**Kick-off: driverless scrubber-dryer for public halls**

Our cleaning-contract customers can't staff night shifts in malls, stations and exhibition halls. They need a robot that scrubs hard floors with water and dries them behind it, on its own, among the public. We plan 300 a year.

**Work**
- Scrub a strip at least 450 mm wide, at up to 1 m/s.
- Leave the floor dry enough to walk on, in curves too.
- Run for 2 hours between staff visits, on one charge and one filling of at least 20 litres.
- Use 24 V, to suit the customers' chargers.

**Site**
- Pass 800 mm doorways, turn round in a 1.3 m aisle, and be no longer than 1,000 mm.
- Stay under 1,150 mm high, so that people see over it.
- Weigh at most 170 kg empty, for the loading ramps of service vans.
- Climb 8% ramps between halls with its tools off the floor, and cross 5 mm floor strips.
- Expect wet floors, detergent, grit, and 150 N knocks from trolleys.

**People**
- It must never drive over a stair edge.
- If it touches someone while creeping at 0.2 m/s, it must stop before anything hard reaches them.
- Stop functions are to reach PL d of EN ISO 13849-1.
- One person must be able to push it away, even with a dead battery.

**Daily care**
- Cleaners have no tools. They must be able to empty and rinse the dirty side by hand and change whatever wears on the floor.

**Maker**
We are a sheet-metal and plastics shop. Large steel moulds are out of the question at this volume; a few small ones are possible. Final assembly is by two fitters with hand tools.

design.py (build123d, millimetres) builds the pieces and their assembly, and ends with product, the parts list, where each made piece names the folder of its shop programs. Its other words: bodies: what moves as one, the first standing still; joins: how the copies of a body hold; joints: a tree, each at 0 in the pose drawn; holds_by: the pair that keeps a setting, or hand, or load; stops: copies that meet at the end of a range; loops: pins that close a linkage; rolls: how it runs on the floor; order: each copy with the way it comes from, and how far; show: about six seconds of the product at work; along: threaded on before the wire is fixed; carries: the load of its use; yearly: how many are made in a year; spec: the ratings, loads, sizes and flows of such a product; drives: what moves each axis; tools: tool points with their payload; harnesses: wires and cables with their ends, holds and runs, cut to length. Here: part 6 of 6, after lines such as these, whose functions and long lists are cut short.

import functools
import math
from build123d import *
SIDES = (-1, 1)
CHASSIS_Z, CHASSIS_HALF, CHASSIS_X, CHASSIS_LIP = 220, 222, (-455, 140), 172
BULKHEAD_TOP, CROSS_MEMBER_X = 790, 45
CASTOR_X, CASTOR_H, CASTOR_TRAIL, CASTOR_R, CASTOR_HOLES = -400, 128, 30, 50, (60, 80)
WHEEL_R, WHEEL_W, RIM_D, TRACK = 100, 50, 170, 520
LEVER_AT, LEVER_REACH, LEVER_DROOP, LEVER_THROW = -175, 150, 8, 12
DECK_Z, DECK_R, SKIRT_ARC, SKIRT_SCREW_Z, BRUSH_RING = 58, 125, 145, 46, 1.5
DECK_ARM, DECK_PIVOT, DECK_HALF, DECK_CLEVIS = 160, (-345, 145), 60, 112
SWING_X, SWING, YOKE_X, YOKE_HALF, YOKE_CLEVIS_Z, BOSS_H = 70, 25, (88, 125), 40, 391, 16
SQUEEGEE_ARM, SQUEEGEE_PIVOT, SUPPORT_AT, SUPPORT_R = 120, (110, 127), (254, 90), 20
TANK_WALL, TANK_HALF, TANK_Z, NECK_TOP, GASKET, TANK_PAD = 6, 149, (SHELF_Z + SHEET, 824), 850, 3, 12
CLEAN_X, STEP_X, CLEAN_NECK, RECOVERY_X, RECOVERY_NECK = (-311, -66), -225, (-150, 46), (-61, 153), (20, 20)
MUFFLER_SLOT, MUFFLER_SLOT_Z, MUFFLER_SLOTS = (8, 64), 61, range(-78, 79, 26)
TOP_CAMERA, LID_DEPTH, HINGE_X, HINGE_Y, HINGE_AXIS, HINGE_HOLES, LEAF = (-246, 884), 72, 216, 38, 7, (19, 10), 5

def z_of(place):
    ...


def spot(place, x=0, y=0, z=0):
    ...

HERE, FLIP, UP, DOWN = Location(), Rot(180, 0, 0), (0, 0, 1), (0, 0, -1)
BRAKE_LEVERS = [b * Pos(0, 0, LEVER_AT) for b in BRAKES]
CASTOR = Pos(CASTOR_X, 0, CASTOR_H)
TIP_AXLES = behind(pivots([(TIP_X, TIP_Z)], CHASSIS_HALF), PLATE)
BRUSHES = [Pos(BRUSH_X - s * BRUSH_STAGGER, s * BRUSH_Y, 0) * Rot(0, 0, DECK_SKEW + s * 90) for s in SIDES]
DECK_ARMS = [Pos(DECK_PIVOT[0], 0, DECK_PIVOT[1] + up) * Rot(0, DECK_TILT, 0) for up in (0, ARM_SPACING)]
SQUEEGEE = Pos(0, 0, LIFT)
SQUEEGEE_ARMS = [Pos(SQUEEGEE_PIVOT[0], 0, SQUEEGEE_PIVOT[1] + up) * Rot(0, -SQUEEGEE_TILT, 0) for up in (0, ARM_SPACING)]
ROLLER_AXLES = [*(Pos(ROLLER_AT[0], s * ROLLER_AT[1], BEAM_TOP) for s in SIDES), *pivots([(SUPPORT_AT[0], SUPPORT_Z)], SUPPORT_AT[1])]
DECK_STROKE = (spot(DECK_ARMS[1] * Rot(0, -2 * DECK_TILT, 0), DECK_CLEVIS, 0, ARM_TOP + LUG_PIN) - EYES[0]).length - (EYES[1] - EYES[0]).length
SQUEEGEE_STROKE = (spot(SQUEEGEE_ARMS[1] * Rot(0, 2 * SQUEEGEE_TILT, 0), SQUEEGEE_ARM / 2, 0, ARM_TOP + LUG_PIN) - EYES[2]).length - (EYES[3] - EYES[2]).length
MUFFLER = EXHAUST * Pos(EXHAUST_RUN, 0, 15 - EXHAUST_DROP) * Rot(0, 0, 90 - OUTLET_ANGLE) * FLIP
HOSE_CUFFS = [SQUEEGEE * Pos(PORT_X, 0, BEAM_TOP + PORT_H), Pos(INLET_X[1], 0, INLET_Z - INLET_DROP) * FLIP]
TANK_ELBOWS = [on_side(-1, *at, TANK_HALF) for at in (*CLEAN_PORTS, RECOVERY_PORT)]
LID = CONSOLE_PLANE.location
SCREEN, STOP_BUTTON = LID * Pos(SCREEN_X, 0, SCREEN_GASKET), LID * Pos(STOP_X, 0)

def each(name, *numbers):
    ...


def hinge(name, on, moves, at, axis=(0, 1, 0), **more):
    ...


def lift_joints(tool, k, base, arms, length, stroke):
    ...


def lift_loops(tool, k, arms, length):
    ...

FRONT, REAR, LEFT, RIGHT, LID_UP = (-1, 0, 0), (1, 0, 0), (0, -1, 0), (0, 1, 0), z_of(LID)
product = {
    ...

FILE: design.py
    "joints": [
        *(hinge(f"{side} wheel", "frame", f"{side} wheel", (0, s * TRACK / 2, WHEEL_R), LEFT) for s, side in zip(SIDES, ("left", "right"))),
        *(hinge(f"{side} brake release", "frame", f"{side} brake lever", p.position, -Plane(p).y_dir, range=[0, LEVER_THROW], holds_by=[f"Brake lever-{n}", f"Drive brake-{n}"])
          for n, side, p in zip((1, 2), ("left", "right"), BRAKE_LEVERS)),
        hinge("castor swivel", "frame", "castor fork", CASTOR.position, UP), hinge("castor wheel", "castor fork", "castor wheel", (CASTOR_X + CASTOR_TRAIL, 0, CASTOR_R), LEFT),
        *(hinge(f"tip wheel {n}", "frame", f"tip wheel {n}", spot(p, z=8), LEFT) for n, p in enumerate(TIP_AXLES, 1)),
        *lift_joints("deck", 0, "frame", DECK_ARMS, DECK_ARM, DECK_STROKE),
        *(hinge(f"{side} brush", "deck", f"{side} brush", spot(b, z=DECK_Z), UP) for b, side in zip(BRUSHES, ("left", "right"))),
        hinge("squeegee swing", "frame", "yoke", (SWING_X, 0, CHASSIS_Z), UP, range=[-SWING, SWING]),
        *lift_joints("squeegee", 1, "yoke", SQUEEGEE_ARMS, SQUEEGEE_ARM, SQUEEGEE_STROKE),
        *(hinge(f"roller {n}", "squeegee", f"roller {n}", spot(SQUEEGEE * p, z=8), z_of(p)) for n, p in enumerate(ROLLER_AXLES, 1)),
        hinge("lid", "frame", "lid", spot(LID, HINGE_X, 0, HINGE_AXIS), range=[0, 90], holds_by=["Moving leaf-1", "Fixed leaf-1"]),
        {"name": "stop button", "type": "slide", "on": "lid", "moves": "stop head", "at": list(STOP_BUTTON.position), "axis": list(-LID_UP), "range": [0, 5], "holds_by": ["Emergency stop head-1", "Emergency stop body-1"]},
    ],
    "loops": [*lift_loops("deck", 0, DECK_ARMS, DECK_ARM), *lift_loops("squeegee", 1, SQUEEGEE_ARMS, SQUEEGEE_ARM)],
    "stops": [*({"joint": "squeegee swing", "at": s * SWING, "between": ["Yoke-1", guard]} for s, guard in zip(SIDES, each("Edge guard", 3, 4))),
              {"joint": "lid", "at": 0, "between": ["Console-1", "Lid buffer-1"]}, {"joint": "lid", "at": 90, "between": ["Moving leaf-1", "Hinge post-1"]}],
    "drives": [
        *({"joint": f"{side} wheel", "by": [f"Drive gearhead-{n}", f"Drive output-{n}"], "rated": 15, "peak": 25, "speed": 630, "brake": True} for n, side in ((1, "left"), (2, "right"))),
        *({"joint": f"{side} brush", "by": [f"Brush motor-{n}", f"Brush shaft-{n}"], "rated": 4.5, "peak": 9, "speed": 1620} for n, side in ((1, "left"), (2, "right"))),
        *({"joint": f"{tool} lift", "by": [f"Actuator body-{n}", f"Actuator rod-{n}"], "rated": 750, "peak": 750, "speed": 10, "brake": True} for n, tool in ((1, "deck"), (2, "squeegee"))),
    ],
    "rolls": {"along": list(FRONT), "wheels": [["left wheel", "Tyre-1"], ["right wheel", "Tyre-2"], ["castor wheel", "Castor wheel-1"]]},
    "tools": [{"on": tank, "at": [sum(span) / 2, 0, TANK_Z[0] + TANK_WALL], "payload_kg": litres} for tank, span, litres in (("Clean tank-1", CLEAN_X, 24), ("Recovery tank-1", RECOVERY_X, 18))],
    "carries": [{"on": ["Clean tank-1"], "newtons": 235}, {"on": ["Recovery tank-1"], "newtons": 177}],
    "show": [
        {"move": {"squeegee lift": round(SQUEEGEE_STROKE, 1), "left brush": -720, "right brush": 720}, "seconds": 1.5},
        {"move": {"roll": 500, "left brush": -2880, "right brush": 2880, "squeegee swing": 18}, "seconds": 1.5, "steady": True},
        {"move": {"roll": 1000, "left brush": -5040, "right brush": 5040, "squeegee swing": -18}, "seconds": 1.5, "steady": True},
        {"move": {"deck lift": round(DECK_STROKE, 1), "squeegee lift": 0, "squeegee swing": 0}, "seconds": 2},
        {"move": {"lid": 80}, "seconds": 1.5},
    ],
    "spec": {"size": [860, 700, 1030], "grams": 150000, "volts": 24, "watts": 650, "run_hours": 2,
             "flows": [{"of": "air", "bar": 0.12, "in": list(HOSE_CUFFS[1].position), "out": list(spot(MUFFLER, 28, 0, MUFFLER_SLOT_Z)), "bore": 6},
                       {"of": "water", "bar": 0.04, "in": [CLEAN_NECK[0], 0, BULKHEAD_TOP], "out": list(spot(TANK_ELBOWS[0], 0, -18, 22)), "bore": 4}]},
}
